Harbour authorities and fish farms inspect moorings, nets and piles that lie well off the quay, and now send a boat and crew each time. They need a multirotor drone that lands on the sea with a small tethered submersible aboard, lets it out, relays its pictures, takes it back without hands, and flies home. Two people bring it in a van and work from the quay.

It works in salt water and harbour chop. The submersible is bought complete: 5 kg, about 390 × 340 × 150 mm, neutral in water, with its own battery. Its tether socket is in its tail, and it has M4 accessory threads on its back and belly. The tether is 4 mm thick and must not bend tighter than 25 mm across.

About 20 are built a year. This is a premium product: losing the submersible costs more than a better part. The maker is a small metal and drone workshop. It does no fibre laminating, and the volume pays for no moulds.

| Need | Target or limit |
|---|---|
| Payload | 5 kg submersible |
| Working depth under the floating drone | at least 25 m |
| Hauling in from full depth | at most 3 min |
| Take-off mass, submersible aboard | at most 40 kg |
| Span over turning rotors | at most 2.6 m |
| Largest piece in the van | 900 × 750 × 850 mm |
| Hover with submersible, a fifth of the charge left | at least 8 min |
| Reserve buoyancy, submersible out | at least 25% of floating weight |
| One rotor drive fails | comes down under control |
| Tether snags | drone is not pulled under |
| Submersible loses power | still comes home |

**Design reasoning**

## What the sea and the flight ask

The working mass is 34.2 kg. Aluminium and nylon parts may bring it nearer 38.7 kg, so I size for 39.

- **Hover:** 39 × 9.81 / 6 = 64 N a rotor.
- **Afloat:** the submersible carries itself, so 34 kg must float.
- **Hard landing:** I assume twice the weight on two feet, 380 N each.
- **Snag:** the tether pulls as hard as the winch lets it.

## Choosing the layout

| Choice | Taken | Rejected, and why |
|---|---|---|
| Rotors | six | Four: one failure leaves no balanced set. With six, I shut the opposite one too, and four carry 383 / 4 = 96 N each. |
| Flotation | a float on each arm, 740 mm out | Two pontoons 300 mm off the centre line: about a third of the roll stiffness for the same waterplane. |
| Way out | through the open front of a belly cage | Hoisting through the floor: the tether is in the tail, so a 390 mm submersible would hang upright in a 302 mm cage. |
| Winch | sunk into the hull | Under the cage roof: a 130 mm drum case above the submersible's 181 mm needs 311 mm, and the deck's underside is at 296. |
| Transport | arms pull out | Folding arms: the hinge lock would carry 70 N m, and the leads must pass it. |

Neighbouring motors stand 800 mm apart. Propellers of 739 mm leave 61 mm between tips.

## Staying up on the water

Each float is 220 mm across and 210 mm high, about 7.9 litres; six give 47, which lift about 48 kg in sea water. Floats of 174 mm would lift 30, no more than the drone itself, and leave only the hull against a snag. The shell is a sealed hull too: its belly lies 9 mm above the float tops and adds an estimated 15 litres up to its seam. Under 34 kg the floats sink in 145 mm. The water then stands some 100 mm above the submersible, which swims straight out.

The halves meet on foam, with 14 screws. The drum turns in a wet well, open below; gear motor, encoder and slip ring stay dry behind lip seals. Each arm drains, and a bung round a sealed socket shuts its sleeve.

## Arms and rotors

I size the arms for a thrust of 153 N, more than the motors reach at 44.4 V. The arm leaves its sleeve 460 mm inboard of the motor: 153 × 0.46 = 70 N m. A 35 × 1 mm tube has a section modulus of 883 mm³, so it sees 80 MPa, far below yield for 6061-T6. One cross bolt draws the slit sleeve shut on it.

At 64 N, a 739 mm rotor needs about 500 W ideally, or 770 W at a figure of merit of 0.65. At 3,100 rpm that is 2.4 N m; the direct-drive motor is rated for 3 and peaks at 5.5. Its own bearings carry the propeller.

Two 22 Ah packs in series give 44.4 V. At 85% drive efficiency hover takes about 122 A.

## Winding 30 m of tether

Six layers of 20 turns at a mean 80 mm hold π × 0.08 × 120 = 30 m. The flanges stand 8 mm above the coil.

| Axis | Needs | Has |
|---|---|---|
| Drum | 40 N, above which it gives line: the submersible is neutral and stays under water. Hung in air, its 49 N would take about 75 N with friction | 2.4 N m at the clutch / 0.05 m = 48 N on the full coil |
| Level wind | about 0.2 N m at 40 N pull and full swing, 0.45 when the clutch slips on the core | 1.1 N m rated, 3.2 peak |
| Release cam | about 0.2 N m against two springs | 1.1 N m rated, 3.2 peak |

The worm gear holds without power. A friction clutch, set with a torque wrench on the drum, slips at 2.4 N m: 48 N on the full coil, 80 N on the core. At 7.5 N m the core would pull 250 N, and a snag on a dead winch would take the drone under. On the full coil 48 × 49 / 75 = 31 N are left at the submersible; its drag takes about 2 N and the pawls about 6. Docking with that has to be tested in chop. With power, the load pin lets the controller give line above 40 N until the submersible is at the cage. A fork swinging 50° each way on a 52 mm arm covers the 80 mm drum.

## Getting the submersible home

The tether draws it in tail first. A 25 mm tube round the mouth's floor and sides keeps the tether within its bend limit there. A sled on the submersible rides over that tube onto a slipway, whose fences narrow from 396 to 265 mm. A hold-down leaves 3 mm above it. On its tail a steel bullet enters a funnel and pushes two sprung pawls apart; they catch its head and hold without power. Relying on the tether alone would put every flight load on winch and clutch.

## Making twenty a year without moulds

| Pieces | Material | Process | What it asks |
|---|---|---|---|
| Ribs, hub plates, adapter | 6061-T6 | laser | flat outlines |
| Slipway, cage deck, battery tray | 5052-H32 | laser and bend | inside radius equal to thickness |
| Socket and motor clamps, lugs | 6061-T6 | milling | two set-ups |
| Arms, rails, float posts | 6061-T6 tube | sawing, drilling | straight cuts |
| Root sleeves | 6061-T6 tube | turning | bored from both ends |
| Threshold | 6061-T4 tube | tube bending | one radius |
| Shell, hood, winch housing | PA12 | powder printing, paint | slotted screw holes, since the halves shrink apart |
| Dock, sled, brackets | PA12 | powder printing | 0.3 mm play |
| Floats | closed-cell foam | turning | round shape |
| Drum, sheaves | acetal | turning | two chuckings |
| Shaft, bullet | stainless 316 | turning | bar sizes |
| Bus rings | copper | laser | painted, bare at the solder joints |
| Seals | foam, rubber | laser | flat strips |

Motors, controllers, propellers, batteries, gear motor, servos, avionics, submersible and screws are bought. Stainless screws go into aluminium with thread lock or barrier paste.

## Leads that part with the arms

Power and signal run inside each arm to a keyed, sealed plug at its root. Battery leads run plus beside minus, so their fields largely cancel at the compass. The converter is fed ahead of the main switch, so winch and radio live on with the rotors cut. One cable leaves the hull for the dock. The submersible's pictures come through tether and slip ring to the computer, which sends them on by LTE; that link isn't proven until tried from the quay.

## Building and servicing it

Weld and coat the cage, then fit level wind, hold-down and open dock. Build the winch into the lower shell. Clamp the sleeves between the hub plates, raise the lower shell, close the upper one and test for leaks. Hang the cage on two rails with clips. Slide in the submersible, lay the tether in from the side, and close the dock. Arms, floats, batteries and propellers come last. Fork, rib notch and dock all open, so the cage comes off with the tether uncut.

## Check against the brief

| Target | Verdict |
|---|---|
| 5 kg payload | met |
| 25 m depth | met: about 29 m, three turns kept on the drum |
| 3 min haul | met: 117 turns at 50 rpm, 2.3 min |
| 40 kg | not shown: 34.2 to 38.7 kg by estimate; to be weighed with the righting foam and weight, for which 1.3 kg is left |
| 2.6 m span | met: 2.34 m |
| Van size | met: body 792 × 680 × 738 mm with arms off |
| 8 min hover | 0.8 × 22 Ah / 122 A = 8.7 min; to be tested |
| 25% reserve | met: (47 − 34) / 34 = 38% with the floats alone; the hull's 15 litres come on top, to be tested afloat |
| One drive lost | not shown: 96 N a rotor takes 3,100 × √(96 / 64) = 3,800 rpm, and 44.4 V give 4,440 unloaded; what is left under load on a low pack has to be worked out. So has the time for which the motors bear about 3.6 N m, a fifth over their continuous rating, and the hub plugs about 37 A, over their 30. The four left cannot steer yaw apart from tilt, so the heading drifts; a turning order or control law that still lands it safely must be found, and control to be tested |
| Snag | to be tested with power: the winch gives line above 40 N, but only at 0.16 to 0.26 m/s; chop can lift the drone faster, and then the clutch slips. On a dead winch with the line out it slips at 80 N or less. Friction on the tether's way makes the drone feel 75 / 49 of that, 122 N; the reserve up to the seam is (47 + 15 − 34) × 9.81 = 275 N. The pull acts at the mouth, 0.25 m ahead of the middle, so each nose float must lift 122 × 0.25 / (2 × 0.64) = 24 N more than each tail float. By estimate the drone tilts 9°, and the water at the nose stays 30 mm under the seam; to be tested in chop. Missed at the line's end, where nothing lets go: the tether's end must tear off the drum at 80 N or less, sleeve and cores together, and how is to be worked out and tried; the submersible then stays behind, to be found by its pinger |
| Dead submersible | missed if it arrives upside down: it jams, and without thrusters nothing rights it; other attitudes to be tested. Pressure-proof foam on its back and a weight in its sled, matched to keep it neutral, must right it; their size and the room under the hold-down are to be worked out |

Other weak spots are mine too. A snag on a dead winch tilts the drone onto its hull, so a leak matters; a probe watches for it. The tether bends tighter than its 25 mm at the level wind's 5 mm guide pins, in the bullet's flare of 8 mm radius, at the edges of the dock's throat in a sideways pull and where it enters the drum; its life there has to be tested. The brief forbids such bends: all four places must be reshaped to bend it no tighter than 25 mm across, and throat and pawls must grow with the bullet, whose 18 mm leave no room for that. The hard landing needs a drop test.

The model that follows has neither the tear-off, nor the righting foam and weight, nor these wider bends yet. They must be made and tested before release.

design.py (build123d, millimetres) builds the pieces and their assembly, and ends with product, the parts list, where each made piece names the folder of its shop programs. Its other words: bodies: what moves as one, the first standing still; joins: how the copies of a body hold; joints: a tree, each at 0 in the pose drawn; stops: copies that meet at the end of a range; couples: gears, screws, belts and cables; followers: pushed along until they touch; springs: their two ends; cables: drawn only; order: each copy with the way it comes from, and how far; show: about six seconds of the product at work; yearly: how many are made in a year; spec: the ratings, loads, sizes and flows of such a product; drives: what moves each axis; tools: tool points with their payload; balances: it walks, flies, swims or balances. Part 1 of 5:

FILE: design.py
"""Sea-air drone: a hexacopter that lands on six floats and winches a submersible out of and into its belly cage.

x runs from the nose to the tail. Airframe heights count from the arms' axis, cage heights from the feet.
"""

import functools
import math

from build123d import *


UP = (Align.CENTER, Align.CENTER, Align.MIN)
DOWN = (Align.CENTER, Align.CENTER, Align.MAX)
CLEAR = {3: 3.4, 4: 4.5, 5: 5.5, 6: 6.6}  # clearance holes
PITCH = {3: 0.5, 4: 0.7, 5: 0.8, 6: 1, 10: 1.5, 12: 1.5}
INSERT_L = {3: 5, 4: 6}  # heat-set inserts, in holes 1 mm over the thread
PILOT = 2.3  # for tapping screws of 2.9
PRINT_PLAY = 0.3  # of what goes into sintered nylon

# Layout
ARM_Z = 465
ARM_ANGLES = (30, 90, 150, 210, 270, 330)
MOTOR_R = 800
FLOAT_R = 740

WALL = 2
FLOOR = 3
SPINE_L, SPINE_W, SPINE_EDGE = 536, 146, 14
SPINE_TOP, SPINE_KNEE, SPINE_KEEL, KEEL_X = 80, -50, -100, 170
SPINE_ROUNDS = (30, 40, 60)  # at the shoulder, the knee and the keel
PLINTH_L, PLINTH_TOP, PLINTH_DECK = 264, 109, 5
WATERLINES = (  # height; reach under a corner arm, under a side arm, and between two arms
    (-103, 162, 130, 142), (-96, 178, 147, 157), (-85, 194, 163, 171), (-72, 211, 177, 183), (-58, 229, 191, 193),
    (-45, 247, 206, 200), (-33, 264, 220, 205), (-22, 279, 234, 209), (-11, 290, 245, 211), (0, 294, 249, 212),
    (11, 290, 245, 209), (21, 279, 235, 201), (30, 261, 216, 186), (38, 237, 189, 165), (45, 209, 156, 141),
    (51, 180, 122, 116), (56, 151, 91, 92), (60, 122, 62, 70))
LOBE = ((0, 1), (3, 0.93), (6.5, 0.72), (11, 0.46), (17, 0.2), (23.5, 0.05), (30, 0))  # degrees off an arm; share of its fairing
BELLY = WATERLINES[0][0]
CORNER_NOSE, SIDE_NOSE, NOSE_L, NOSE_BORE = 270, 225, 12, 45.2
RIM_W, RIM_UP, RIM_DOWN, RIM_LIP = 15, 3, 4.5, 3.4  # inner flange of the seam
SEAM_SEAL_T, SEAM_SEAL_ROOM = 3, 2
SEAM_SCREW_INSET, SEAM_SCREW_SEAT, SEAM_SCREW_ANGLES = 9, -7, (48, 72)
SEAM_SLOT, SEAM_WELL_D = (4.4, 3.6), 7  # the slots point to the middle, and let the halves shrink 0.25% apart
HATCH_L, HATCH_W, HATCH_R = 228, 106, 20  # leaves room for fingers at both ends of the packs
HOOD_SEAL_W, HOOD_SEAL_T, HOOD_SEAL_ROOM = 8, 4, 2.7
THUMB_X, THUMB_Y = 107, 65
THUMB_HOLE = 4  # hood and shell shrink apart; the screws' collars cover it
LID_W, LID_T, LID_X, NOSE_LID_L, LID_KNOB_X, APRON_Z = 78, 2, 184, 98, 200, 1  # lids on the nose deck and the tail deck
PORT_L, PORT_W, PORT_R, PORT_FRAME, LID_SCREW = 84, 50, 5, 5, (32, 35)  # the openings under them
APRON_SCREW = (31, 12)
LID_SEAL_W, LID_SEAL_T, LID_SEAL_ROOM = 5.5, 4, 2.6
LID_RIM_W, LID_RIM_PLAY, NOSE_RIM_H, TAIL_RIM_H = 4, 0.5, 7, 5
PLINTH_GLAND_X, SWITCH_X, FITTING_Z = 38, 83, 84
END_GLAND_Y, END_GLAND_Z, GLAND_HOLE = 43, -18, 12.3  # M12 x 1.5
PAD_Y, NOSE_ZS, TAIL_ZS, PAD_W, PAD_T = 19, (-16, -30), (-16, -48), 56, 5  # screws of the nose boom and the tail bracket
PAD_DEPTH, PAD_FOOT = 10, -56  # the shell is solid behind both
NEST = 45  # the shell halves lie across the diagonal of the powder bed

# Hood and antenna tower
HOOD_BRIM_L, HOOD_BRIM_W, HOOD_BRIM_T = 258, 144, 3
HOOD_FOOT, HOOD_CROWN, HOOD_H, HOOD_ROUND, HOOD_EDGE = (119, 58), (62, 49), 94, 52, 13  # half length and half width
SADDLE_W, SADDLE_T, SADDLE_FRONT = 66, 3, -62
TOWER_X, TOWER_L, TOWER_H, TOWER_R = 54, 92, 164, 26
LOOP_W = 22
LOOP_OUT = ((-68, 76), (-29, 160), (20, 160), (20, 76))
LOOP_IN = ((-49, 76), (-17, 148), (12, 148), (12, 76))
TOWER_SCREWS = [(x, y) for x in (-22, 2) for y in (-24, 24)]
STATUS_X, STATUS_Z, STATUS_LEAD_Y = 106, 42, 8
ANTENNA_D, ANTENNA_H, HOOD_GLAND_X, HOOD_GLAND_Y = 50, 16, 22, 12
AERIAL_T, AERIAL_W, AERIAL_Z = 6, 11, (66, 140)  # the mobile link's blade, on the tower's back wall

PLATE_Z, PLATE_T = 23, 2
PLATE_CORNER, PLATE_VALLEY, TONGUE_X, TONGUE_W = 192, 160, 250, 92
SOCKET_R, SOCKET_L, SOCKET_W, SOCKET_BOLT, SOCKET_NOTCH = 168, 40, 58, (15, 24.5), (20, 20)  # notch: length, waist
CLAMP_GAP = 0.3  # between two clamp halves; it closes before tube or ear yields
POST_X, POST_Y, POST_D, POST_FLANGE, POST_FLANGE_T, SPIGOT_D = 110, 68, 12, 20, 3, 10
POST_L = -PLATE_Z - PLATE_T - BELLY - FLOOR
POST_TAP, POST_DRILL, POST_CORD, POST_RING_ROOM = 15, 18, 2.5, (16.6, 1.9)
BUS_OUT, BUS_W, BUS_T, BUS_Z, BUS_LUG_Y, BUS_LUG_W = 120, 10, 2, 3.6, 8, 13
BUS_POST_R, BUS_POST_ANGLES = 142, (60, 180, 300)
PLUG_END = 143.5
LEAD_HOLE_R, LEAD_HOLE_SIDE, LEAD_HOLE_D = 118, -10, 7  # signal leads rise through the top plate here
BAY = ((107, 33), (101, 47), (58, 106))  # opening for the batteries and the winch
PACK_L, PACK_W, PACK_H = 200, 91, 64
TRAY_Z, TRAY_T, TRAY_BEND, TRAY_PAD, TRAY_END, TRAY_END_W, TRAY_TAPER = 6, 1.5, 1.5, 4, 121, 60, (88, 100)
TRAY_L = PACK_L + 2 * TRAY_PAD
TRAY_SCREW, TRAY_WINDOWS, TRAY_WINDOW_D = (115, 22), (-62, 0, 62), 52
STRAP_X, STRAP_W, STRAP_T, STRAP_LAP = 58, 20, 1.2, (85, 125)
PACK_Z = TRAY_Z + TRAY_T
PACK_PLUG, PACK_PLUG_NOSE, PACK_PLUG_Y, MAIN_LEAD_D, MAIN_LEAD_PITCH = (26, 23, 22), (20, 18, 10), 12, 10, 11  # leads of 25 mm2
HOOD_PLUG_X, HOOD_PLUG_Z, HOOD_PLUG_D, HOOD_PLUG_L = -22, 174, 10, 28
FUSE_X, FUSE_Y, FUSE_Z, FUSE_D, FUSE_L = 208, 31, 64.5, 12, 28
SUPPLY_D, POLE_PITCH = 3, 3.96  # single cores of 16 AWG, as far apart as the poles of a JST VH plug
UNSWITCHED_Y, UNSWITCHED_Z, INLET_X = 22, 46, 236  # the main switch's unswitched output, and the converter's inlet
MODULE_X, MODULE_L, MODULE_W, MODULE_H, MODEM_H, MODULE_SCREW = 208, 72, 56, 16, 20, (31, 23)
PILOT_X, DAMPER, DAMPER_H, PILOT_SCREW = -182, (44, 32), 12, (40, 16)
POWER_X, POWER_L, POWER_W, POWER_H, POWER_SCREW = 146, 46, 64, 26, (18, 26)
BOARD_X, BOARD_L, BOARD_W, BOARD_T, BOARD_SCREW, BOARD_LIFT = 212, 74, 82, 1.6, (32, 36), 6
LEAK_PROBE = (100, -30)
BOARD_PLUGS = {"supply": (16, 33), "winch": (-16, 33), "encoder": (-30, 12), "dock": (30, 10), "link": (-30, -12), "leak": (18, -34)}

SLEEVE_D, SLEEVE_BORE, SLEEVE_FROM, SLEEVE_L, SLEEVE_SEAT = 40, 34, 144, 196, 70
SLEEVE_HOLLOW, SLEEVE_HOLLOW_L, SLIT_W, SLIT_L = 37.6, 120, 2.5, 52
BUNG_T, COUPLER_D, COUPLER_L, COUPLER_NOSE, COUPLER_R = 6, 22, 18, (17, 8), 268  # the arm's plug and socket
POWER_LEADS, SIGNAL_LEAD, SIGNAL_LEAD_Z = (7, 4.5), (-7, 5), 8
BUNG_R, HOLDER_R, DRAIN_R, DRAIN_D = SLEEVE_FROM + SLEEVE_HOLLOW_L - BUNG_T, 272, 292, 3
ARM_D, ARM_WALL, ARM_PLAY = 35, 1, 0.1
ARM_BORE = ARM_D - 2 * ARM_WALL
ARM_FROM = SLEEVE_FROM + SLEEVE_L - SLEEVE_SEAT
MOUNT_L, MOUNT_W, MOUNT_TOP, MOUNT_BOLT = 60, 56, 22, (23, 23.5)
ARM_L = MOTOR_R + MOUNT_L / 2 - ARM_FROM
ARM_BOLT_R, ARM_BOLT_HOLE, SADDLE_WASHER_T, PIN_D, PIN_HOLE, MOUNT_PIN_L = 305, 4.1, 2, 4, 4.2, 8
CAP_H, CAP_EAR, CAP_NECK, SADDLE_NOTCH, CAP_NOTCH = 21, 13, 39, (20, 26), (32, 20)
MOTOR_HOLES = 45  # four M4 on this circle
MOTOR_LEAD_X, MOTOR_LEAD_D, PHASE_D = -18, 11, 4  # three leads of 4 mm2
BELL_D, BELL_H, PROP_SEAT, PROP_HOLES, PROP_D = 93, 34, 40, 23, 739
PROP_HUB_H = 20
BLADE = ((30, 22, 0, 9), (52, 25, 6, 9), (80, 44, 17, 8), (120, 63, 18, 7), (170, 65, 14, 6), (230, 54, 11, 5),
         (300, 40, 8, 3.5), (350, 26, 7, 2.4), (PROP_D / 2, 10, 7, 1.4))  # radius, chord, pitch angle, thickness
PROP_ANGLE = -60
ESC_R, ESC_L, ESC_D, ESC_FLATS, ESC_TAP = 685, 72, 32.6, 24, 9
LAMP_ROOT, LAMP_TILT, LAMP_STALK, LAMP_D = (3, 5), 42, 28, 10
LAMP_PLUG_D, LAMP_PLUG_L = ARM_BORE - 0.5, 38

# Floats
FLOAT_D, FLOAT_H, FLOAT_TOP, FLOAT_EDGE = 220, 210, -112, 4
FLOAT_CLAMP_L, FLOAT_CLAMP_H, FLOAT_ARCH = 18, 32, (34, 10.5)
BRACKET_POST, BRACKET_PLATE, BRACKET_T, FLOAT_BASE_D, FLOAT_BASE_T = 27, 66, 5, 88, 5
FLOAT_POST_D, FLOAT_POST_WALL = 8, 1.5
FLOAT_POST_L = -FLOAT_TOP - FLOAT_BASE_T - FLOAT_CLAMP_H - BRACKET_T
DISC_D, DISC_T, CAP_WASHER_T, CAP_WASHER_ROOM, DOME_H, DOME_FLAT = 58, 11, 2, 1.7, 42, 2
DISC_HOLLOW, DISC_FLOOR, DOME_HOLLOW, DOME_TAP, DOME_DRILL = 52, 3, ((53, 15), (45, 28)), 8.5, 10.5
DOME_ROOF = DOME_HOLLOW[-1][1]
FLOAT_RECESS, RECESS_D, ROD_D, ROD_L, ROD_END, ROD_WASHER = 26, DISC_D + 0.5, 6, 250, 10.5, (25, 6.4, 1.5)
SPINDLE_D, SPINDLE_WALL, SPINDLE_HOLE = 16, 1, 16.5  # the rod draws this tube against the base, not the foam
SPINDLE_L = FLOAT_H - FLOAT_RECESS + DISC_FLOOR

# Winch, sunk into the belly
DRUM_Z, DRUM_D, DRUM_CORE, DRUM_W, DRUM_FLANGE, DRUM_PLAY = -60, 120, 56, 80, 4, 0.03
DRUM_HOLLOW, DRUM_WEB, DRUM_PIN_D, DRUM_PIN_L = 46, 24, 5, 28
COIL_D, TETHER_D = 104, 4  # six layers of 20 turns hold 30 m, two tether diameters under the flanges' rim
ANCHOR_Y, ANCHOR_HOLE, FERRULE_D, FERRULE_L = -36, 5, 9, 8
CORES_D, CORES_Y, POTTING_L = 1.5, -20, 30
WELL_R, WELL_Y, WELL_WALL, WELL_PAD = 62.5, 45.5, 2.5, 56
WELL_FLANGE, WELL_FLANGE_T, WELL_SEAL_T, WELL_SEAL_ROOM = (162, 126), 3, 3, 2
WELL_BOSS_D, WELL_BOSS_H = 8, 13  # the bosses stand on the floor, through the seal, and set its squeeze
WELL_SCREWS = [(a * x, b * y) for x, y in ((22, 54), (62, 54), (72, 22)) for a in (-1, 1) for b in (-1, 1)]
CHEEK_D, CHEEK_T, CHEEK_PILOT, CHEEK_PILOT_L, CHEEK_BOLTS, CHEEK_BORE = 60, 8, 33, 10, 52, 16
GASKET, GASKET_ROOM = (41, 34.2, 3), (43, 2.4)  # flat, so that it seals whatever the size of the sintered bore
SHAFT_D, SHAFT_FROM, SHAFT_SHOULDER, SHAFT_TO, SHAFT_BORE = 12, -78, 64.5, 115, 6
STUB_D, STUB_FLATS, STUB_THREAD = 10, 8, 15
CLUTCH_D, CLUTCH_T, LINING_T, GEAR_HUB_D, GEAR_HUB_L, DISC_SPRING_H = 25, 3, 1.5, 26, 27.5, 1.18
GEAR_HUB_Y = SHAFT_SHOULDER + CLUTCH_T + LINING_T
ENCODER_W, ENCODER_HUB = 14, 18
BEARING_D, BEARING_W, BEARING_Y, LIP_SEAL_D, LIP_SEAL_W = 24, 6, 55, 22, 7  # 6901; DIN 3760 12 x 22 x 7
BEARING_SEAT = BEARING_D - 0.01  # K7
CIRCLIP_GROOVE, CIRCLIP_SLOT = 11.5, 1.1  # DIN 471 12 x 1
CIRCLIP_Y = BEARING_Y + BEARING_W + PRINT_PLAY  # leaves room for the housing's width to stray
GEARBOX_W, WORM_X, WINCH_MOTOR_D, WINCH_MOTOR_Z = 32, 25, 45, (32, 100)

# Adapter and payload rails
ADAPTER_L, ADAPTER_W, ADAPTER_T, ADAPTER_GAP = 244, 184, 3, 9
ADAPTER_Z = BELLY - ADAPTER_GAP - ADAPTER_T
PAYLOAD_D, PAYLOAD_WALL, PAYLOAD_L, PAYLOAD_Z, PAYLOAD_PLAY = 20, 1, 276, 332, 0.3
LUG_T, LUG_W, LUG_HEAD, LUG_SCREW, LUG_TAP, LUG_DRILL, UPPER_LUG_X = 10, 40, 14, 15, 11, 14, 80
LOWER_LUG_X = UPPER_LUG_X + LUG_T + 0.4
CLIP_WIRE, CLIP_L, CLIP_HOLE = 2.5, 52, 2.8
CLIP_X = LOWER_LUG_X + LUG_T / 2 + CLIP_HOLE / 2 + 0.2

MAIN_HOOP_X, END_HOOP_X, HOOP_T = 137, 229, 2.5
MAIN_CROWN, END_CROWN = (92, 302), (68, 286)
HOOP_OUT = ((152, 254), (204, 214), (253, 142), (274, 70))
HOOP_IN = ((60, 248), (128, 221), (180, 180), (223, 122), (244, 58))
HOOP_SLOTS = (((104, 256), (140, 239), (171, 218)), ((209, 180), (232, 144), (248, 108)))
SLIP_Z, SLIP_T = 28, 1.2  # the slipway, on which the submersible slides in
HOOP_SLOT_W, GUSSET, SILL, FOOT_H, FOOT_W, FOOT_SOLE = 15, ((236, 42), (204, SLIP_Z - SLIP_T)), (7, SLIP_Z - SLIP_T), 44, 18, 4
RAIL_D, RAIL_WALL, RAIL_L, RAIL_PLAY = 16, 1, 476, 0.3
RAILS = [(s * y, z) for y, z in ((54, 268), (191, 203), (258, 84)) for s in (-1, 1)]
CROWN_Z, CROWN_HOLE, CROWN_NOTCH, CROWN_SCREW, SILL_SCREW = 268, 22, (20, 274), 24, (28, 16)
DECK_W, DECK_Z, DECK_H, DECK_T, DECK_BEND = 180, 298, 38, 2, 2
DECK_L = 2 * MAIN_HOOP_X - HOOP_T
DECK_WINDOWS, DECK_WINDOW_W = ((-100, 48), (-46, 44), (92, 64)), 104  # middle and length
SHEAVE_R, SHEAVE_D, SHEAVE_W, AXLE_D, AXLE_L = 16, 37, 8, 8, 20
TOP_SHEAVE, FORK_W, FORK_KEEPER, LOAD_PIN_SCREW = (251, 260), 26, (7, 22), (0, -12)

# Recovery: a round threshold leads tether and submersible onto a slipway, whose fences close in to 2 mm off the ducts
MOUTH_X = -END_HOOP_X - HOOP_T / 2
THRESHOLD_D, THRESHOLD_WALL, THRESHOLD_R, THRESHOLD_Y, THRESHOLD_TOP = 25, 1.2, 75, 208, 175
THRESHOLD_X, THRESHOLD_Z = MOUTH_X - THRESHOLD_D / 2, SLIP_Z - THRESHOLD_D / 2
SLIP_END, SLIP_BEND, FENCE_Y, FENCE_ANGLE, FENCE_H = 160, 1.2, 198, 9.5, 65
SLIP_LIP, SLIP_LIP_Y = 7, 162  # it reaches over the threshold's back, and leaves no notch there
SLIP_ROWS, SLIP_LANES, SLIP_SLOT_W = ((-183, 74), (-89, 79), (0, 79), (89, 79)), (17, 62, 96, 130, 164), 28  # rows: middle and length
FENCE_WINDOWS, FENCE_WINDOW = 5, (62, 28, 22)  # length, height, middle over the slipway
SHOE_Z, SHOE_W, SHOE_T, SHOE_WEB, SHOE_PLAY = 184, (76, 28), 2.2, 5, 3  # holds the docked submersible down
SHOE_FLAT, SHOE_KNEE, SHOE_SLOPE = (-104, -82), -188, 4.5  # a steeper ramp would wedge a submersible that comes in rolled

# Level wind: a fork on the deck lays the tether across the drum, one tether's width a turn; heights from the deck
WIND_X, WIND_L, WIND_W, WIND_SWING, WIND_HUB_T = 18, 52, 12, 50, 6
GUIDE_D, GUIDE_L, GUIDE_PITCH, GUIDE_Z = 5, 50, 15, 10.5
JOURNAL_D, BRIDGE_Z, BRIDGE_SCREWS = 8, (26, 33), [(x, y) for x in (-22, -8) for y in (-19, 19)]
HORN_D, HORN_T, HORN_SCREW = 20, 5, 7

# Dock: heights from the submersible's axis
ROV_Z = 80
SOLE = SLIP_Z - ROV_Z
TAIL_X, FUNNEL_X, FUNNEL_D, THROAT_X, THROAT_D = 162, 175, 42, 185, 18.6
BULLET_D, BULLET_NECK, BULLET_NOSE, BULLET_BORE, BULLET_FLARE = 18, 11, 9.6, 4.5, 8
SHOULDER_X, NECK_X, HEAD_X, CONE_X, BULLET_TIP, LATCH_PLAY = 183, 189, 197, 199.5, 206, 1.2
YOKE_X, YOKE_END, YOKE_GROOVE, YOKE_W = 168, 174, 4.15, 24
ROV_PLUG_D, ROV_PLUG_IN, ROV_PLUG_OUT, BULLET_POCKET = 10, 15, 12, 20
DOCK_OUTLINE = ((181, -42), (250, -42), (255, -10), (294, -10), (294, 42), (181, 42))
KEEL_FROM, KEEL_Y, KEEL_SCREW = 130, 12, (152, 4)
DOCK_SLOT, DOCK_BACK, COVER_T = 3.3, 18.6, 9
DOCK_SCREWS = ((193, 37), (193, -37), (240, 34), (240, -32), (288, -4))
PAWL_T, PIVOT, PIVOT_D, PIVOT_PLAY, PAWL_BOSS = 6, (243, 8.5), 4, 0.03, 5
CAM_X, CAM_D, CAM_T, CAM_Y, CAM_PIN_R, CAM_PIN_D, CAM_PIN_L, CAM_SHUT, CAM_STROKE = 223, 26, 5, 4.2, 10, 4, 7, 30, 60
SPRING_X, SPRING_D, SPRING_WIRE, SPRING_COILS, SPRING_SEATS, SPRING_FREE = 210, 6, 0.6, 13, (16, 36), 25
SPLINE_D, SPLINE_ROOT, SPLINE_TEETH, SPLINE_DEPTH, SPLINE_TOP = 5.9, 5.3, 25, 3.5, 15.4  # standard 25-tooth servo spline
SERVO_BODY, SERVO_W, SERVO_EAR_T = (-30.3, 10.1), 20, 2.5
SERVO_HOLES = [(x, y) for x in (-34.85, 14.65) for y in (-5, 5)]
LOW_SHEAVE = (268, SHEAVE_R)
RISER_LEAN = math.degrees(math.atan2(LOW_SHEAVE[0] - TOP_SHEAVE[0], TOP_SHEAVE[1] - ROV_Z - LOW_SHEAVE[1]))
REED_X, REED_Z, REED_D, REED_L = 176, 47, 6, 24
JUNCTION, JUNCTION_PLUG, JUNCTION_PLUG_L = (259, 289, 0, 16, -24, -10), (279, 16, -17), 16

# Submersible
ROV_SECTIONS = ((-175, 26, 10), (-169, 56, 23), (-152, 84, 36), (-115, 101, 46), (-55, 98, 50), (15, 85, 49),
                (85, 64, 41), (135, 41, 28), (TAIL_X, 24, 18))  # x, half width, half height
THRUSTERS = (((-72, 127, 2), (0.3, 0.35, 1)), ((62, 98, 58), (1, -0.3, 0.25)), ((128, 92, -6), (0.8, 0.4, -0.6)))  # centre, axis
DUCT_D, DUCT_BORE, DUCT_L = 74, 66, 42
ROV_PAD_Z, ROV_LAMP = 53, (-163, 62)
PINGER_X, PINGER_D, PINGER_L, PINGER_SCREW = -95, 32, 130, 25
SLED_Y, SLED_W, SLED_T, SLED_GRIP, SLED_HEEL = 40, 12, 4, 5, 130
SLED_HOLE, SLED_COUNTERBORE = 4.8, 8.6  # ISO 273 coarse, and as much room round the head
HORN_W, HORN_TOE, HORN_TIP = 6, 11, (63, -6)  # the tip lies so far from the heel, and so high
SLED_PADS = ((-128, -112, -44.5), (100, 126, -32))  # the submersible's accessory pads: from, to, height
SLED_SCREWS = [(to - 8, s * SLED_Y, z) for _, to, z in SLED_PADS for s in (-1, 1)]

# Acoustic receiver and cameras
SONAR_X, GUARD_D, GUARD_L, GUARD_WALL, SONAR_D, SONAR_L, SONAR_SCREW = 322, 84, 224, 1.6, 60, 214, 16
SHELF_TOP, SHELF_LOW, SHELF_T, BRACKET_END = -6, -62, 4, 418
BOOM_Z, BOOM_T, BOOM_W, BOOM_WEB, BOOM_FROM, BOOM_TO = -100, 5, 40, 14, 224, 362
CAMERA_L, CAMERA_W, CAMERA_H, CAMERA_SCREW = 44, 40, 32, 13
NOSE_CAMERA_X, TAIL_CAMERA_X, RANGER_X = 336, 388, 288  # the rangefinder looks down 25 mm ahead of the threshold
BOOM_EYE = ((226, 0), (260, 0), (260, -12), (234, -34), (226, -34))


# ---------------------------------------------------------------- features

def polar(r, angle):
    return r * math.cos(math.radians(angle)), r * math.sin(math.radians(angle))


def four(x, y):
    return [(-x, -y), (x, -y), (x, y), (-x, y)]


def facing(point, way):
    """The place at a point whose z points that way."""
    return Plane(point, z_dir=way).location


def boss(points, way, d, length, mode=Mode.ADD):
    with Locations(*[facing(p, way) for p in points]):
        Cylinder(d / 2, length, align=UP, mode=mode)


def bore(points, way, d, depth):
    boss(points, way, d, depth, Mode.SUBTRACT)


def blind_thread(points, way, d, tapped, drilled):
    """A tapped hole with the tap drill's run-out under it."""
    core = round(d - PITCH[d], 1)
    bore(points, way, d, tapped)
    bore(points, way, core, drilled)
    with Locations(*[facing(Vector(p) + Vector(way) * drilled, way) for p in points]):
        Cone(core / 2, 0, 0.3 * core, align=UP, mode=Mode.SUBTRACT)


def block(x0, x1, y0, y1, z0, z1, mode=Mode.ADD):
    with Locations(((x0 + x1) / 2, (y0 + y1) / 2, (z0 + z1) / 2)):
        Box(abs(x1 - x0), abs(y1 - y0), abs(z1 - z0), mode=mode)


def turned(*outline):
    """A solid of revolution about z from its outline (radius, z)."""
    with BuildPart() as part:
        with BuildSketch(Plane.XZ):
            Polygon(*outline, align=None)
        revolve(axis=Axis.Z)
    return part.part


def tube(d, inside, length):
    with BuildPart() as part:
        Cylinder(d / 2, length, align=UP)
        Cylinder(inside / 2, length, align=UP, mode=Mode.SUBTRACT)
    return part.part


def nose_of(angle):
    return SIDE_NOSE if angle % 180 == 90 else CORNER_NOSE


# ---------------------------------------------------------------- shell, hood, tower

def reach(row, angle):
    """How far the waterline of that row lies from the centre, in that direction."""
    _, corner, side, valley = row
    off = abs(angle % 60 - 30)
    share = next(s0 + (s1 - s0) * (off - a0) / (a1 - a0) for (a0, s0), (a1, s1) in zip(LOBE, LOBE[1:]) if off <= a1)
    return valley + share * ((side if 60 < angle % 180 < 120 else corner) - valley)


def waterline(row, inset=0.0, below=None, above=None):
    """The closed outline of a row, inset square to the skin; below and above give the skin's slope."""
    angles = sorted({(arm + side * off) % 360 for arm in ARM_ANGLES for off, _ in LOBE for side in (-1, 1)})
    points = []
    for a in angles:
        r = reach(row, a)
        swing = (reach(row, a + 1) - reach(row, a - 1)) / math.radians(2) / r
        slope = (reach(above, a) - reach(below, a)) / (above[0] - below[0]) if above else 0
        points.append((*polar(r - inset * math.hypot(1, swing, slope), a), row[0]))
    return Wire([Edge.make_spline([Vector(p) for p in points], periodic=True, parameters=[*angles, 360])])


@functools.cache
def skin(inset):
    """The shell's outside, or with an inset its room: six fairings that blend into one body, the spine and the plinth."""
    rows = list(WATERLINES)
    if inset:
        rise = FLOOR / (rows[1][0] - rows[0][0])
        rows[0] = tuple(a + (b - a) * rise for a, b in zip(rows[0], rows[1]))
    lines = [waterline(row, inset, rows[max(k - 1, 0)], rows[min(k + 1, len(rows) - 1)]) for k, row in enumerate(rows)]
    end = SPINE_L / 2 - inset
    with BuildPart() as spine:
        with BuildSketch(Plane.XZ) as side:
            half = [(end, SPINE_TOP - inset), (end, SPINE_KNEE + 0.6 * inset), (KEEL_X - 0.25 * inset, SPINE_KEEL + inset)]
            Polygon(*half[::-1], *[(-x, z) for x, z in half], align=None)
            for (_, z), radius in zip(half, SPINE_ROUNDS):
                fillet([v for v in side.vertices() if abs(v.Y - z) < 1e-6 and any(abs(abs(v.X) - x) < 1e-6 for x, _ in half)], radius - inset)
        extrude(amount=SPINE_W / 2 - inset, both=True)
        fillet([e for f in spine.faces().filter_by(Plane.XZ) for e in f.edges()], SPINE_EDGE - inset)
        with BuildSketch(Plane.XY.offset(SPINE_TOP / 2)):
            RectangleRounded(PLINTH_L - 2 * inset, SPINE_W - 2 * inset, SPINE_EDGE - inset)
        extrude(amount=PLINTH_TOP - SPINE_TOP / 2 - (PLINTH_DECK if inset else 0))
    with BuildPart() as body:
        add(Solid.make_loft(lines))
        with Locations(*[Rot(0, 0, a) * Pos(nose_of(a) - (NOSE_L if inset else 0), 0, 0) for a in ARM_ANGLES]):
            Box(60, 130, 120, align=(Align.MIN, Align.CENTER, Align.CENTER), mode=Mode.SUBTRACT)
        add(spine.part)
    return body.part


SEAM_ROW = next(row for row in WATERLINES if row[0] == 0)
SEAM_SCREWS = [
    *[p for a in SEAM_SCREW_ANGLES for p in four(*polar(reach(SEAM_ROW, a) - SEAM_SCREW_INSET, a))],
    *four(SPINE_L / 2 - 2 * SEAM_SCREW_INSET, SPINE_W / 2 - SEAM_SCREW_INSET),
    *[(s * (SPINE_L / 2 - SEAM_SCREW_INSET), 0) for s in (-1, 1)]]
LID_SCREWS = [(s * LID_X + x, y) for s in (-1, 1) for x, y in four(*LID_SCREW)]
APRON_SCREWS = [(SPINE_L / 2, s * APRON_SCREW[0], APRON_SCREW[1]) for s in (-1, 1)]
NOSE_SCREWS, TAIL_SCREWS = [[(y, z) for y in (-PAD_Y, PAD_Y) for z in heights] for heights in (NOSE_ZS, TAIL_ZS)]


def noses(inset, width, length=60):
    """What lies beyond the fairings' flat noses, inset."""
    with BuildSketch() as beyond:
        with Locations(*[Rot(0, 0, a) * Pos(nose_of(a) - inset, 0) for a in ARM_ANGLES]):
            Rectangle(length, width, align=(Align.MIN, Align.CENTER))
    return beyond.sketch


@functools.cache
def seam(inset):
    """The outline of the seam between the halves, inset."""
    with BuildSketch() as outline:
        add(Face(waterline(SEAM_ROW, inset)))
        add(noses(inset, 130), mode=Mode.SUBTRACT)
        RectangleRounded(SPINE_L - 2 * inset, SPINE_W - 2 * inset, max(SPINE_EDGE - inset, 3))
    return outline.sketch


@functools.cache
def shell():
    """Both halves as one: the skin with its seam flange and bosses, and the bores for arms and screws."""
    with BuildPart() as inner:
        with BuildSketch(Plane.XY.offset(-RIM_DOWN)):
            Rectangle(SPINE_L + 100, SPINE_L + 100)
            add(seam(RIM_W), mode=Mode.SUBTRACT)
            add(noses(2 * RIM_W, NOSE_BORE + 6), mode=Mode.SUBTRACT)
        extrude(amount=RIM_DOWN + RIM_UP)
        boss([(x, y, -70) for x, y in SEAM_SCREWS], (0, 0, 1), 10.4, 80)
        boss([(x, y, PLINTH_TOP) for x, y in four(THUMB_X, THUMB_Y)], (0, 0, -1), 10, 11)
        for s in (-1, 1):
            block(s * (SPINE_L / 2 - PAD_DEPTH), s * SPINE_L / 2, -PAD_W / 2, PAD_W / 2, PAD_FOOT, -RIM_DOWN + 1)
            block(s * (LID_X - NOSE_LID_L / 2), s * (LID_X + NOSE_LID_L / 2), -LID_W / 2, LID_W / 2, SPINE_TOP - PORT_FRAME, SPINE_TOP)
        boss([(x, y, SPINE_TOP) for x, y in LID_SCREWS], (0, 0, -1), 9, 9)
        boss(APRON_SCREWS, (-1, 0, 0), 9, 9)
    with BuildPart() as room:
        add(skin(WALL))
        add(inner.part, mode=Mode.SUBTRACT)
    with BuildPart() as holes:
        for a in ARM_ANGLES:
            boss([(*polar(nose_of(a) + 1, a), 0)], (*polar(-1, a), 0), NOSE_BORE, NOSE_L + 2)
        boss([(x, y, -1) for x, y in SEAM_SCREWS], (0, 0, 1), 4, 8.5)
        with BuildSketch():
            with Locations(*[Pos(x, y) * Rot(0, 0, math.degrees(math.atan2(y, x))) for x, y in SEAM_SCREWS]):
                SlotOverall(*SEAM_SLOT)
        extrude(amount=SEAM_SCREW_SEAT - 1)
        boss([(x, y, SEAM_SCREW_SEAT) for x, y in SEAM_SCREWS], (0, 0, -1), SEAM_WELL_D, 90)
    with BuildPart() as both:
        add(skin(0))
        block(SPINE_L / 2 - 2 * PAD_DEPTH, SPINE_L / 2, -PAD_W / 2, PAD_W / 2, PAD_FOOT, TAIL_ZS[0])  # seat of the tail bracket
        add(room.part, mode=Mode.SUBTRACT)
        add(holes.part, mode=Mode.SUBTRACT)
    return both.part


def nested(part):
    with BuildPart() as tilted:
        add(part, rotation=(NEST, 0, 0))
    return tilted.part


def make_upper_shell():
    with BuildPart() as openings:
        with BuildSketch(Plane.XY.offset(PLINTH_TOP)):
            RectangleRounded(HATCH_L, HATCH_W, HATCH_R)
        extrude(amount=-PLINTH_DECK - 1)
        with BuildSketch(Plane.XY.offset(PLINTH_TOP)):  # bed of the hood's seal
            RectangleRounded(HATCH_L + 2 * HOOD_SEAL_W + 2, HATCH_W + 2 * HOOD_SEAL_W + 2, HATCH_R + HOOD_SEAL_W + 1)
        extrude(amount=-HOOD_SEAL_ROOM)
        boss([(x, y, PLINTH_TOP) for x, y in four(THUMB_X, THUMB_Y)], (0, 0, -1), 4, 9)
        for margin, depth in ((0, PORT_FRAME + 1), (LID_SEAL_W + 0.5, LID_SEAL_ROOM)):  # the lids' openings, and the beds of their seals
            with BuildSketch(Plane.XY.offset(SPINE_TOP)):
                with Locations((-LID_X, 0), (LID_X, 0)):
                    RectangleRounded(PORT_L + 2 * margin, PORT_W + 2 * margin, PORT_R + margin)
            extrude(amount=-depth)
        boss([(x, y, SPINE_TOP) for x, y in LID_SCREWS], (0, 0, -1), 4, 7.5)
        boss(APRON_SCREWS, (-1, 0, 0), 4, 7.5)
        boss([(x, -SPINE_W / 2, FITTING_Z) for x in (PLINTH_GLAND_X, SWITCH_X)], (0, 1, 0), GLAND_HOLE, WALL + 1)
        boss([(PLINTH_GLAND_X, SPINE_W / 2, FITTING_Z)], (0, -1, 0), GLAND_HOLE, WALL + 1)  # vent
    with BuildPart() as half:
        add(shell())
        split(bisect_by=Plane.XY, keep=Keep.TOP)
        add(openings.part, mode=Mode.SUBTRACT)
        with BuildSketch(Plane.YZ.offset(FUSE_X - 1)):  # eye for the fuse holder, under the tail lid's frame
            with Locations((FUSE_Y, FUSE_Z)):
                Circle(FUSE_D / 2 + WALL)
                Rectangle(6, SPINE_TOP - PORT_FRAME + 1 - FUSE_Z, align=(Align.CENTER, Align.MIN))
                Circle((FUSE_D + PRINT_PLAY) / 2, mode=Mode.SUBTRACT)
        extrude(amount=-7)
    return nested(half.part)


def make_lower_shell():
    posts = [(x, y, BELLY + FLOOR) for x, y in four(POST_X, POST_Y)]
    with BuildPart() as openings:
        boss(posts, (0, 0, -1), SPIGOT_D + 2 * PRINT_PLAY, FLOOR + ADAPTER_GAP)
        boss(posts, (0, 0, -1), *POST_RING_ROOM)
        extrude(Pos(0, 0, 1) * seam(RIM_LIP), amount=SEAM_SEAL_ROOM + 1, dir=(0, 0, -1))  # bed of the seal
        block(-WELL_R, WELL_R, -WELL_Y, WELL_Y, BELLY - 1, BELLY + FLOOR + 1)  # winch well
        boss([(x, y, BELLY) for x, y in WELL_SCREWS], (0, 0, 1), CLEAR[3], FLOOR)
        for s, screws in ((-1, NOSE_SCREWS), (1, TAIL_SCREWS)):
            boss([(s * SPINE_L / 2, y, z) for y, z in screws], (-s, 0, 0), 5, 8)
            boss([(s * SPINE_L / 2, END_GLAND_Y, END_GLAND_Z)], (-s, 0, 0), GLAND_HOLE, WALL + 1)
    with BuildPart() as half:
        add(shell())
        split(bisect_by=Plane.XY, keep=Keep.BOTTOM)
        boss([(x, y, BELLY) for x, y, _ in posts], (0, 0, -1), POST_FLANGE + 2, ADAPTER_GAP)  # spacers of the adapter plate
        add(openings.part, mode=Mode.SUBTRACT)
    return nested(half.part)


def seam_seal(angle):
    """The strip of the seam's seal that lies that way, between two arms.."""
    with BuildPart() as strip:
        with BuildSketch():
            add(seam(RIM_LIP + 0.4))
            add(seam(RIM_W), mode=Mode.SUBTRACT)
            add(noses(2 * RIM_W, NOSE_BORE - 0.6), mode=Mode.SUBTRACT)  # its ends press on the arms' grommets
            add(noses(2 * RIM_W, NOSE_BORE + 6, 2 * RIM_W - NOSE_L), mode=Mode.SUBTRACT)
            Polygon((0, 0), polar(SPINE_L, angle - 30), polar(SPINE_L, angle + 30), align=None, mode=Mode.INTERSECT)
            with Locations(*SEAM_SCREWS):
                Circle(CLEAR[3] / 2, mode=Mode.SUBTRACT)
        extrude(amount=SEAM_SEAL_T, dir=(0, 0, 1))
    return strip.part


def make_end_seal():
    return seam_seal(0)


def make_side_seal():
    return seam_seal(60)


def frame_seal(length, width, radius, land, thickness):
    with BuildPart() as seal:
        with BuildSketch():
            RectangleRounded(length + 2 * land, width + 2 * land, radius + land)
            RectangleRounded(length, width, radius, mode=Mode.SUBTRACT)
        extrude(amount=thickness)
    return seal.part


def make_hood_seal():
    return frame_seal(HATCH_L, HATCH_W, HATCH_R, HOOD_SEAL_W, HOOD_SEAL_T)


def make_lid_seal():
    return frame_seal(PORT_L, PORT_W, PORT_R, LID_SEAL_W, LID_SEAL_T)


def lid_rim(height):
    """Under a lid, inside the opening: it keeps the lid flat on its seal.."""
    with BuildSketch() as rim:
        for inset, mode in ((LID_RIM_PLAY, Mode.ADD), (LID_RIM_PLAY + LID_RIM_W, Mode.SUBTRACT)):
            RectangleRounded(PORT_L - 2 * inset, PORT_W - 2 * inset, PORT_R - inset, mode=mode)
    extrude(rim.sketch, amount=-height)


def make_nose_lid():
    """Over the autopilot. Its origin lies on the deck, in the middle of the opening."""
    with BuildPart() as lid:
        case(NOSE_LID_L, LID_W, LID_T, 6)
        with Locations((LID_X - LID_KNOB_X, 0, LID_T)):  # knob to lift it by
            Cone(8, 6, 6, align=UP)
        fillet(lid.faces().sort_by(Axis.Z)[-1].edges(), 2)
        lid_rim(NOSE_RIM_H)
        bore([(x, y, 0) for x, y in four(*LID_SCREW)], (0, 0, 1), CLEAR[3], LID_T)
    return lid.part


def make_tail_lid():
    """Over the battery plugs and the fuse. It runs from the plinth's rim along the deck and down the tail."""
    front, end = PLINTH_L / 2 + PRINT_PLAY - LID_X, SPINE_L / 2 - LID_X
    rim, hem, shoulder = PLINTH_TOP - SPINE_TOP, APRON_Z - SPINE_TOP, SPINE_ROUNDS[0] - 1
    with BuildPart() as lid:
        with BuildSketch(Plane.XZ) as side:
            Polygon((front, rim), (front, 0), (end, 0), (end, hem), (end + LID_T, hem), (end + LID_T, LID_T), (front + LID_T, LID_T), (front + LID_T, rim), align=None)
            for corner, radius in (((end, 0), shoulder), ((end + LID_T, LID_T), shoulder + LID_T), ((front + LID_T, LID_T), 3)):
                fillet([v for v in side.vertices() if math.dist((v.X, v.Y), corner) < 1e-6], radius)
        extrude(amount=LID_W / 2, both=True)
        lid_rim(TAIL_RIM_H)
        bore([(x, y, 0) for x, y in four(*LID_SCREW)], (0, 0, 1), CLEAR[3], LID_T)
        bore([(end, y, z - SPINE_TOP) for _, y, z in APRON_SCREWS], (1, 0, 0), CLEAR[3], LID_T)
    return lid.part


def hood_side(inset):
    """The hood's outline seen from the side; it runs on below the brim."""
    lean = (HOOD_FOOT[0] - HOOD_CROWN[0]) / HOOD_H
    foot, top = HOOD_FOOT[0] - inset * math.hypot(1, lean), HOOD_H - inset
    with BuildSketch(Plane.XZ) as side:
        Polygon((-foot - 20 * lean, -20), (foot + 20 * lean, -20), (foot - top * lean, top), (-foot + top * lean, top), align=None)
        fillet(side.vertices().group_by(Axis.Y)[-1], HOOD_ROUND - inset)
    return side.sketch


def hood_body(inset):
    lean = (HOOD_FOOT[1] - HOOD_CROWN[1]) / HOOD_H
    with BuildPart() as body:
        extrude(hood_side(inset), amount=HOOD_BRIM_W / 2, both=True)
        with BuildSketch(Plane.YZ):
            foot = HOOD_FOOT[1] - inset
            Polygon((-foot - 30 * lean, -30), (foot + 30 * lean, -30), (foot - 120 * lean, 120), (-foot + 120 * lean, 120), align=None)
        extrude(amount=HOOD_BRIM_L, both=True, mode=Mode.INTERSECT)
        fillet([e for e in body.edges() if abs(e.center().Y) > 30 and e.center().Z > -19], HOOD_EDGE - inset)
        split(bisect_by=Plane.XY.offset(HOOD_BRIM_T), keep=Keep.TOP)
    return body.part


def make_hood():
    with BuildPart() as hood:
        with BuildSketch():
            RectangleRounded(HOOD_BRIM_L, HOOD_BRIM_W, SPINE_EDGE)
            RectangleRounded(HATCH_L, HATCH_W, HATCH_R, mode=Mode.SUBTRACT)
            with Locations(*four(THUMB_X, THUMB_Y)):
                Circle(THUMB_HOLE / 2, mode=Mode.SUBTRACT)
        extrude(amount=HOOD_BRIM_T)
        add(hood_body(0))
        add(hood_body(WALL), mode=Mode.SUBTRACT)
        boss([(x, y, HOOD_H - 1) for x, y in TOWER_SCREWS], (0, 0, -1), 8, 9)
        bore([(x, y, HOOD_H) for x, y in TOWER_SCREWS], (0, 0, -1), 4, 8)
        bore([(HOOD_GLAND_X, s * HOOD_GLAND_Y, HOOD_H) for s in (-1, 1)], (0, 0, -1), GLAND_HOLE, WALL + 1)  # glands of both aerials' cables
    return hood.part


def make_tower():
    with BuildPart() as mast:
        with BuildSketch(Plane.XY.offset(10)):
            with Locations((TOWER_X, 0)):
                RectangleRounded(TOWER_L, SADDLE_W - 2, TOWER_R)
        extrude(amount=TOWER_H - 10)
        fillet(mast.faces().sort_by(Axis.Z)[-1].edges(), 7)
    with BuildPart() as tower:
        extrude(hood_side(-SADDLE_T), amount=SADDLE_W / 2, both=True)  # the saddle runs down the hood's back
        split(bisect_by=Plane.XY.offset(HOOD_BRIM_T + 1), keep=Keep.TOP)
        add(mast.part)
        with BuildSketch(Plane.XZ) as loop:
            Polygon(*LOOP_OUT[::-1], align=None)
            fillet(loop.vertices().group_by(Axis.Y)[-1].sort_by(Axis.X)[0], 24)
            Polygon(*LOOP_IN[::-1], align=None, mode=Mode.SUBTRACT)
            fillet([v for v in loop.vertices() if abs(v.Y - LOOP_IN[1][1]) < 1e-6], 9)
        extrude(amount=LOOP_W / 2, both=True)
        block(-HOOD_BRIM_L, SADDLE_FRONT, -SADDLE_W, SADDLE_W, -30, TOWER_H, Mode.SUBTRACT)  # saddle and loop end in one blunt face
        block(TOWER_X + 30, STATUS_X, -15, 15, STATUS_Z - 14, STATUS_Z + 14)  # seat of the status lamp
        with BuildSketch(Plane.XY.offset(10)):
            with Locations((TOWER_X, 0)):
                RectangleRounded(TOWER_L - 2 * WALL, SADDLE_W - 2 - 2 * WALL, TOWER_R - WALL)
        extrude(amount=TOWER_H - 10 - 4, mode=Mode.SUBTRACT)
        extrude(hood_side(-0.3), amount=SADDLE_W, both=True, mode=Mode.SUBTRACT)
        boss([(x, y, HOOD_H) for x, y in TOWER_SCREWS], (0, 0, 1), 9, 1)  # feet
        bore([(x, y, HOOD_H) for x, y in TOWER_SCREWS], (0, 0, 1), CLEAR[3], SADDLE_T)
        bore([(HOOD_FOOT[0], STATUS_LEAD_Y, STATUS_Z + 8)], (-1, 0, 0), 5, 40)
    return tower.part


# ---------------------------------------------------------------- hub

SOCKET_BOLTS = [(0, 0), *four(*SOCKET_BOLT)]  # the middle one pins the sleeve


def turn(point, angle):
    x, y = point[:2]
    c, s = polar(1, angle)
    return (x * c - y * s, x * s + y * c, *point[2:])


def make_hub_plate():
    edge = SOCKET_W / 2 + 1
    quarter = [(TONGUE_X, TONGUE_W / 2), (PLATE_CORNER - 4, TONGUE_W / 2), turn((PLATE_CORNER, -edge), 30),
               turn((PLATE_CORNER, edge), 30), polar(PLATE_VALLEY, 60), turn((PLATE_CORNER, -edge), 90)]
    half = quarter + [(-x, y) for x, y in quarter[::-1]]
    bay = [*BAY, *[(-x, y) for x, y in BAY[::-1]]]
    with BuildPart() as plate:
        with BuildSketch() as flat:
            Polygon(*half, *[(-x, -y) for x, y in half], align=None)
            Polygon(*bay, *[(-x, -y) for x, y in bay], align=None, mode=Mode.SUBTRACT)
            fillet(flat.vertices(), 4)
            with Locations(*four(54, 128)):  # lightening
                Circle(12, mode=Mode.SUBTRACT)
            with Locations(*[Rot(0, 0, a) * Pos(SOCKET_R, s * 14) for a in ARM_ANGLES for s in (-1, 1)]):
                SlotOverall(22, 13, mode=Mode.SUBTRACT)
            with Locations((-MODULE_X, 0), (MODULE_X, 0)):
                RectangleRounded(48, 42, 12, mode=Mode.SUBTRACT)
            with Locations((POWER_X - 2, 0)):  # main leads
                RectangleRounded(38, 30, 5, mode=Mode.SUBTRACT)
            for d, places in (
                    (CLEAR[4], [turn((SOCKET_R + x, y), a) for a in ARM_ANGLES for x, y in SOCKET_BOLTS]),
                    (CLEAR[5], [*four(POST_X, POST_Y), *[polar(BUS_POST_R, a) for a in BUS_POST_ANGLES]]),
                    (LEAD_HOLE_D, [turn((LEAD_HOLE_R, LEAD_HOLE_SIDE), a) for a in ARM_ANGLES]),
                    (6, [(PILOT_X + x, y) for x, y in four(*DAMPER)]),
                    (CLEAR[3], [*four(*TRAY_SCREW), *[(s * MODULE_X + x, y) for s in (-1, 1) for x, y in four(*MODULE_SCREW)],
                                *[(POWER_X + x, y) for x, y in four(*POWER_SCREW)], *[(BOARD_X + x, y) for x, y in four(*BOARD_SCREW)]])):
                with Locations(*places):
                    Circle(d / 2, mode=Mode.SUBTRACT)
        extrude(amount=PLATE_T)
    return plate.part


def clamp_outline(length, width, notch=None):
    """A clamp half seen from its split face; the long ones are cut back to a waist between their bolts."""
    with BuildSketch() as outline:
        RectangleRounded(length, width, 4 if notch else 2)
        if notch:
            with Locations(*[(0, s * (notch[1] + width) / 2) for s in (-1, 1)]):
                RectangleRounded(notch[0], width, 6, mode=Mode.SUBTRACT)
    return outline.sketch


def clamp_half(outline, height, d, stepped=False):
    """Half of a split clamp over a tube along x; a stepped one is cut away to two ears and a chamfered back."""
    with BuildPart() as half:
        extrude(Pos(0, 0, CLAMP_GAP / 2) * outline, amount=height - CLAMP_GAP / 2)
        Cylinder(d / 2, 100, rotation=(0, 90, 0), mode=Mode.SUBTRACT)
        if stepped:
            neck = CAP_NECK / 2
            side = [(MOUNT_W, 0), (MOUNT_W, CAP_EAR), (neck, CAP_EAR), (neck + CAP_EAR - height, height)]
            with BuildSketch(Plane.YZ):
                Polygon(*side, *[(-y, z) for y, z in side[::-1]], align=None)
            extrude(amount=MOUNT_L, both=True, mode=Mode.INTERSECT)
    return half.part


SOCKET_OUTLINE = clamp_outline(SOCKET_L, SOCKET_W, SOCKET_NOTCH)
SADDLE_OUTLINE = clamp_outline(MOUNT_L, MOUNT_W, SADDLE_NOTCH)
CAP_OUTLINE = clamp_outline(MOUNT_L, MOUNT_W, CAP_NOTCH)
FLOAT_CLAMP_OUTLINE = clamp_outline(FLOAT_CLAMP_L, MOUNT_W)
MOTOR_SCREWS = [polar(MOTOR_HOLES / 2, 45 + 90 * k) for k in range(4)]
MOTOR_SCREW_SEAT = MOUNT_TOP - 5
MOUNT_TAP, MOUNT_DRILL = 11, 15
FLOAT_CLAMP_BOLTS = [(0, s * MOUNT_BOLT[1]) for s in (-1, 1)]


def make_socket_half():
    with BuildPart() as half:
        add(clamp_half(SOCKET_OUTLINE, PLATE_Z, SLEEVE_D))
        bore([(x, y, 0) for x, y in SOCKET_BOLTS], (0, 0, 1), CLEAR[4], PLATE_Z)
    return half.part

def make_belly_post():
    """z = 0 lies on the hull's floor. The spigot goes through it to the adapter plate, so the screw clamps metal only.."""
    foot, spigot, waist = -FLOOR - ADAPTER_GAP, SPIGOT_D / 2, POST_D / 2
    with BuildPart() as post:
        add(turned((0, foot), (spigot - 0.5, foot), (spigot, foot + 0.5), (spigot, 0), (POST_FLANGE / 2, 0), (POST_FLANGE / 2, POST_FLANGE_T),
                   (waist, POST_FLANGE_T), (waist, POST_L - 0.5), (waist - 0.5, POST_L), (0, POST_L)))
        blind_thread([(0, 0, foot)], (0, 0, 1), 5, POST_TAP, POST_DRILL)
        blind_thread([(0, 0, POST_L)], (0, 0, -1), 5, POST_TAP, POST_DRILL)
    return post.part


def make_bus_ring():
    with BuildPart() as ring:
        with BuildSketch() as flat:
            RegularPolygon(BUS_OUT, 6, major_radius=False)
            RegularPolygon(BUS_OUT - BUS_W, 6, major_radius=False, mode=Mode.SUBTRACT)
            fillet(flat.vertices(), 4)
            with Locations((POWER_X + BUS_LUG_W / 2, -BUS_LUG_Y)):  # lug for the lead from the main switch
                RectangleRounded(POWER_X + BUS_LUG_W / 2 - BUS_OUT - BUS_W / 2 - 2, BUS_LUG_W, 2, align=(Align.MAX, Align.CENTER))
        extrude(amount=BUS_T)
    return ring.part


def make_bus_post():
    with BuildPart() as post:  # grips a corner of both rings, and stands between the plates
        block(BUS_POST_R - 12, BUS_POST_R + 6, -7, 7, -PLATE_Z, PLATE_Z)
        fillet(post.edges().filter_by(Axis.Z), 2)
        boss([(BUS_POST_R, 0, -PLATE_Z - PLATE_T)], (0, 0, 1), 5.2, 2 * (PLATE_Z + PLATE_T))
        chamfer([e for e in post.edges().filter_by(GeomType.CIRCLE) if abs(e.center().Z) > PLATE_Z + 1], 0.5)
        with BuildSketch(*[Plane.XY.offset(z - BUS_T / 2) for z in (-BUS_Z, BUS_Z)]):
            RegularPolygon(BUS_OUT + PRINT_PLAY / 2, 6, major_radius=False)
        extrude(amount=BUS_T + PRINT_PLAY, mode=Mode.SUBTRACT)
    return post.part


def tray_plan(end):
    """The tray narrows toward its ends, which keeps it off the bus rings."""
    half = [(end, TRAY_END_W / 2), (TRAY_TAPER[1], TRAY_END_W / 2), (TRAY_TAPER[0], PACK_W / 2)]
    side = [*half, *[(-x, y) for x, y in half[::-1]]]
    with BuildSketch() as plan:
        Polygon(*side, *[(-x, -y) for x, y in side], align=None)
    return plan.sketch


def make_battery_tray():
    top, inside = PLATE_Z + PLATE_T, TRAY_L / 2
    with BuildPart() as tray:
        with BuildSketch(Plane.XZ) as side:
            half = [(inside + TRAY_T, TRAY_Z), (inside + TRAY_T, top), (TRAY_END, top), (TRAY_END, top + TRAY_T), (inside, top + TRAY_T), (inside, PACK_Z)]
            Polygon(*half[:3], *half[3:], *[(-x, z) for x, z in half[::-1]], align=None)
            for corners, radius in (((half[0], half[4]), TRAY_BEND + TRAY_T), ((half[1], half[5]), TRAY_BEND)):
                fillet([v for v in side.vertices() if any(math.dist((abs(v.X), v.Y), c) < 1e-6 for c in corners)], radius)
        extrude(amount=PACK_W / 2, both=True)
        extrude(tray_plan(TRAY_END), amount=2 * top, mode=Mode.INTERSECT)
        bore([(x, y, top) for x, y in four(*TRAY_SCREW)], (0, 0, 1), CLEAR[3], TRAY_T)
        bore([(x, 0, TRAY_Z) for x in TRAY_WINDOWS], (0, 0, 1), TRAY_WINDOW_D, TRAY_T)
    return tray.part


def make_tray_pad():
    with BuildPart() as pad:
        case(TRAY_END_W - 4, 13, TRAY_PAD, 2)
    return pad.part


def make_autopilot_tray():
    with BuildPart() as tray:
        with BuildSketch():
            RectangleRounded(2 * DAMPER[0] + 14, 2 * DAMPER[1] + 14, 7)
            SlotOverall(64, 40, mode=Mode.SUBTRACT)
            with Locations(*four(*DAMPER)):
                Circle(3, mode=Mode.SUBTRACT)
            with Locations(*four(*PILOT_SCREW)):
                Circle(CLEAR[3] / 2, mode=Mode.SUBTRACT)
        extrude(amount=PLATE_T)
    return tray.part


def make_payload_board():
    with BuildPart() as board:
        with BuildSketch():
            RectangleRounded(BOARD_L, BOARD_W, 3)
            with Locations(*four(*BOARD_SCREW)):
                Circle(1.6, mode=Mode.SUBTRACT)
        extrude(amount=BOARD_T)
    return board.part


# ---------------------------------------------------------------- arms

def make_root_sleeve():
    out, seat, inside = SLEEVE_D / 2, (ARM_D + ARM_PLAY) / 2, SLEEVE_BORE / 2
    with BuildPart() as sleeve:
        add(turned((inside, 0), (out - 0.5, 0), (out, 0.5), (out, SLEEVE_L - 1), (out - 1, SLEEVE_L), (seat + 0.5, SLEEVE_L),
                   (seat, SLEEVE_L - 0.5), (seat, SLEEVE_L - SLEEVE_SEAT), (inside, SLEEVE_L - SLEEVE_SEAT)))
        bore([(0, 0, 0)], (0, 0, 1), SLEEVE_HOLLOW, SLEEVE_HOLLOW_L)
        bore([(out, 0, SOCKET_R - SLEEVE_FROM)], (-1, 0, 0), 4.1, SLEEVE_D)
        bore([(0, out, ARM_BOLT_R - SLEEVE_FROM)], (0, -1, 0), ARM_BOLT_HOLE, SLEEVE_D)
        with BuildSketch(Plane.YZ):  # the cross bolt draws this slit shut on the arm, which drains through it
            with Locations((0, SLEEVE_L)):
                SlotOverall(2 * SLIT_L, SLIT_W, rotation=90)
        extrude(amount=SLEEVE_D, mode=Mode.SUBTRACT)
    return sleeve.part


def make_arm_bung():
    """Bonded in the sleeve round the arm's sealed socket, it shuts the hull whether the arm is on or off.."""
    return tube(SLEEVE_HOLLOW - PRINT_PLAY, COUPLER_D + PRINT_PLAY, BUNG_T)


def make_plug_holder():
    """Bonded in the arm's root, it leads the arm's plug into that socket.."""
    return tube(ARM_BORE - PRINT_PLAY, COUPLER_D + PRINT_PLAY, BUNG_T)


def make_arm():
    with BuildPart() as arm:  # +x is down when it is fitted
        add(tube(ARM_D, ARM_BORE, ARM_L))
        bore([(0, ARM_D / 2, ARM_BOLT_R - ARM_FROM)], (0, -1, 0), ARM_BOLT_HOLE, ARM_D)
        bore([(ARM_D / 2, 0, DRAIN_R - ARM_FROM)], (-1, 0, 0), DRAIN_D, 5)
        bore([(ARM_D / 2, 0, MOTOR_R - ARM_FROM)], (-1, 0, 0), PIN_HOLE, 5)  # sets the motor upright
        bore([(-ARM_D / 2, 0, FLOAT_R - ARM_FROM)], (1, 0, 0), PIN_HOLE, 5)  # sets the float upright
        bore([(-ARM_D / 2, 0, MOTOR_R + MOTOR_LEAD_X - ARM_FROM)], (1, 0, 0), MOTOR_LEAD_D, 5)
    return arm.part


def make_motor_saddle():
    with BuildPart() as saddle:
        add(clamp_half(SADDLE_OUTLINE, MOUNT_TOP, ARM_D))
        bore([(x, y, 0) for x, y in MOTOR_SCREWS], (0, 0, 1), CLEAR[4], MOUNT_TOP)
        bore([(x, y, 0) for x, y in MOTOR_SCREWS], (0, 0, 1), 7.5, MOTOR_SCREW_SEAT)
        bore([(MOTOR_LEAD_X, 0, 0)], (0, 0, 1), MOTOR_LEAD_D, MOUNT_TOP)
        blind_thread([(x, y, CLAMP_GAP / 2) for x, y in four(*MOUNT_BOLT)], (0, 0, 1), 4, MOUNT_TAP, MOUNT_DRILL)
    return saddle.part


def make_motor_cap():
    with BuildPart() as cap:
        add(clamp_half(CAP_OUTLINE, CAP_H, ARM_D, stepped=True))
        bore([(x, y, 0) for x, y in four(*MOUNT_BOLT)], (0, 0, 1), CLEAR[4], CAP_H)
        bore([(0, 0, 0)], (0, 0, 1), PIN_D, CAP_H)
    return cap.part


LAMP_WAY = Vector(math.cos(math.radians(LAMP_TILT)), 0, -math.sin(math.radians(LAMP_TILT)))
LAMP_START = Vector(LAMP_ROOT[0], 0, LAMP_ROOT[1])
LAMP_SEAT = LAMP_START + LAMP_WAY * (LAMP_STALK - 8)


def make_lamp_holder():
    with BuildPart() as holder:
        boss([(0, 0, 0)], (-1, 0, 0), LAMP_PLUG_D, LAMP_PLUG_L)
        chamfer(holder.faces().sort_by(Axis.X)[0].edges(), 0.6)
        boss([(0, 0, 0)], (1, 0, 0), ARM_D, 3)
        boss([LAMP_START - LAMP_WAY * 7], LAMP_WAY, LAMP_D + 4, LAMP_STALK + 7)
        bore([(0, 0, 0)], (-1, 0, 0), LAMP_PLUG_D - 4, LAMP_PLUG_L)
        bore([(-MOUNT_L / 2, 0, 0)], (0, 0, -1), PIN_D + PRINT_PLAY, ARM_D)  # the motor cap's pin keeps it in
        bore([LAMP_SEAT], LAMP_WAY, LAMP_D + PRINT_PLAY, 9)
        bore([LAMP_SEAT], -LAMP_WAY, 4, LAMP_STALK)
    return holder.part


# ---------------------------------------------------------------- floats

def make_float_strap():
    with BuildPart() as strap:
        add(clamp_half(FLOAT_CLAMP_OUTLINE, CAP_H, ARM_D, stepped=True))
        bore([(x, y, 0) for x, y in FLOAT_CLAMP_BOLTS], (0, 0, 1), CLEAR[4], CAP_H)
        bore([(0, 0, 0)], (0, 0, 1), PIN_HOLE, CAP_H)  # this screw locks the clamp and holds the speed controller
    return strap.part
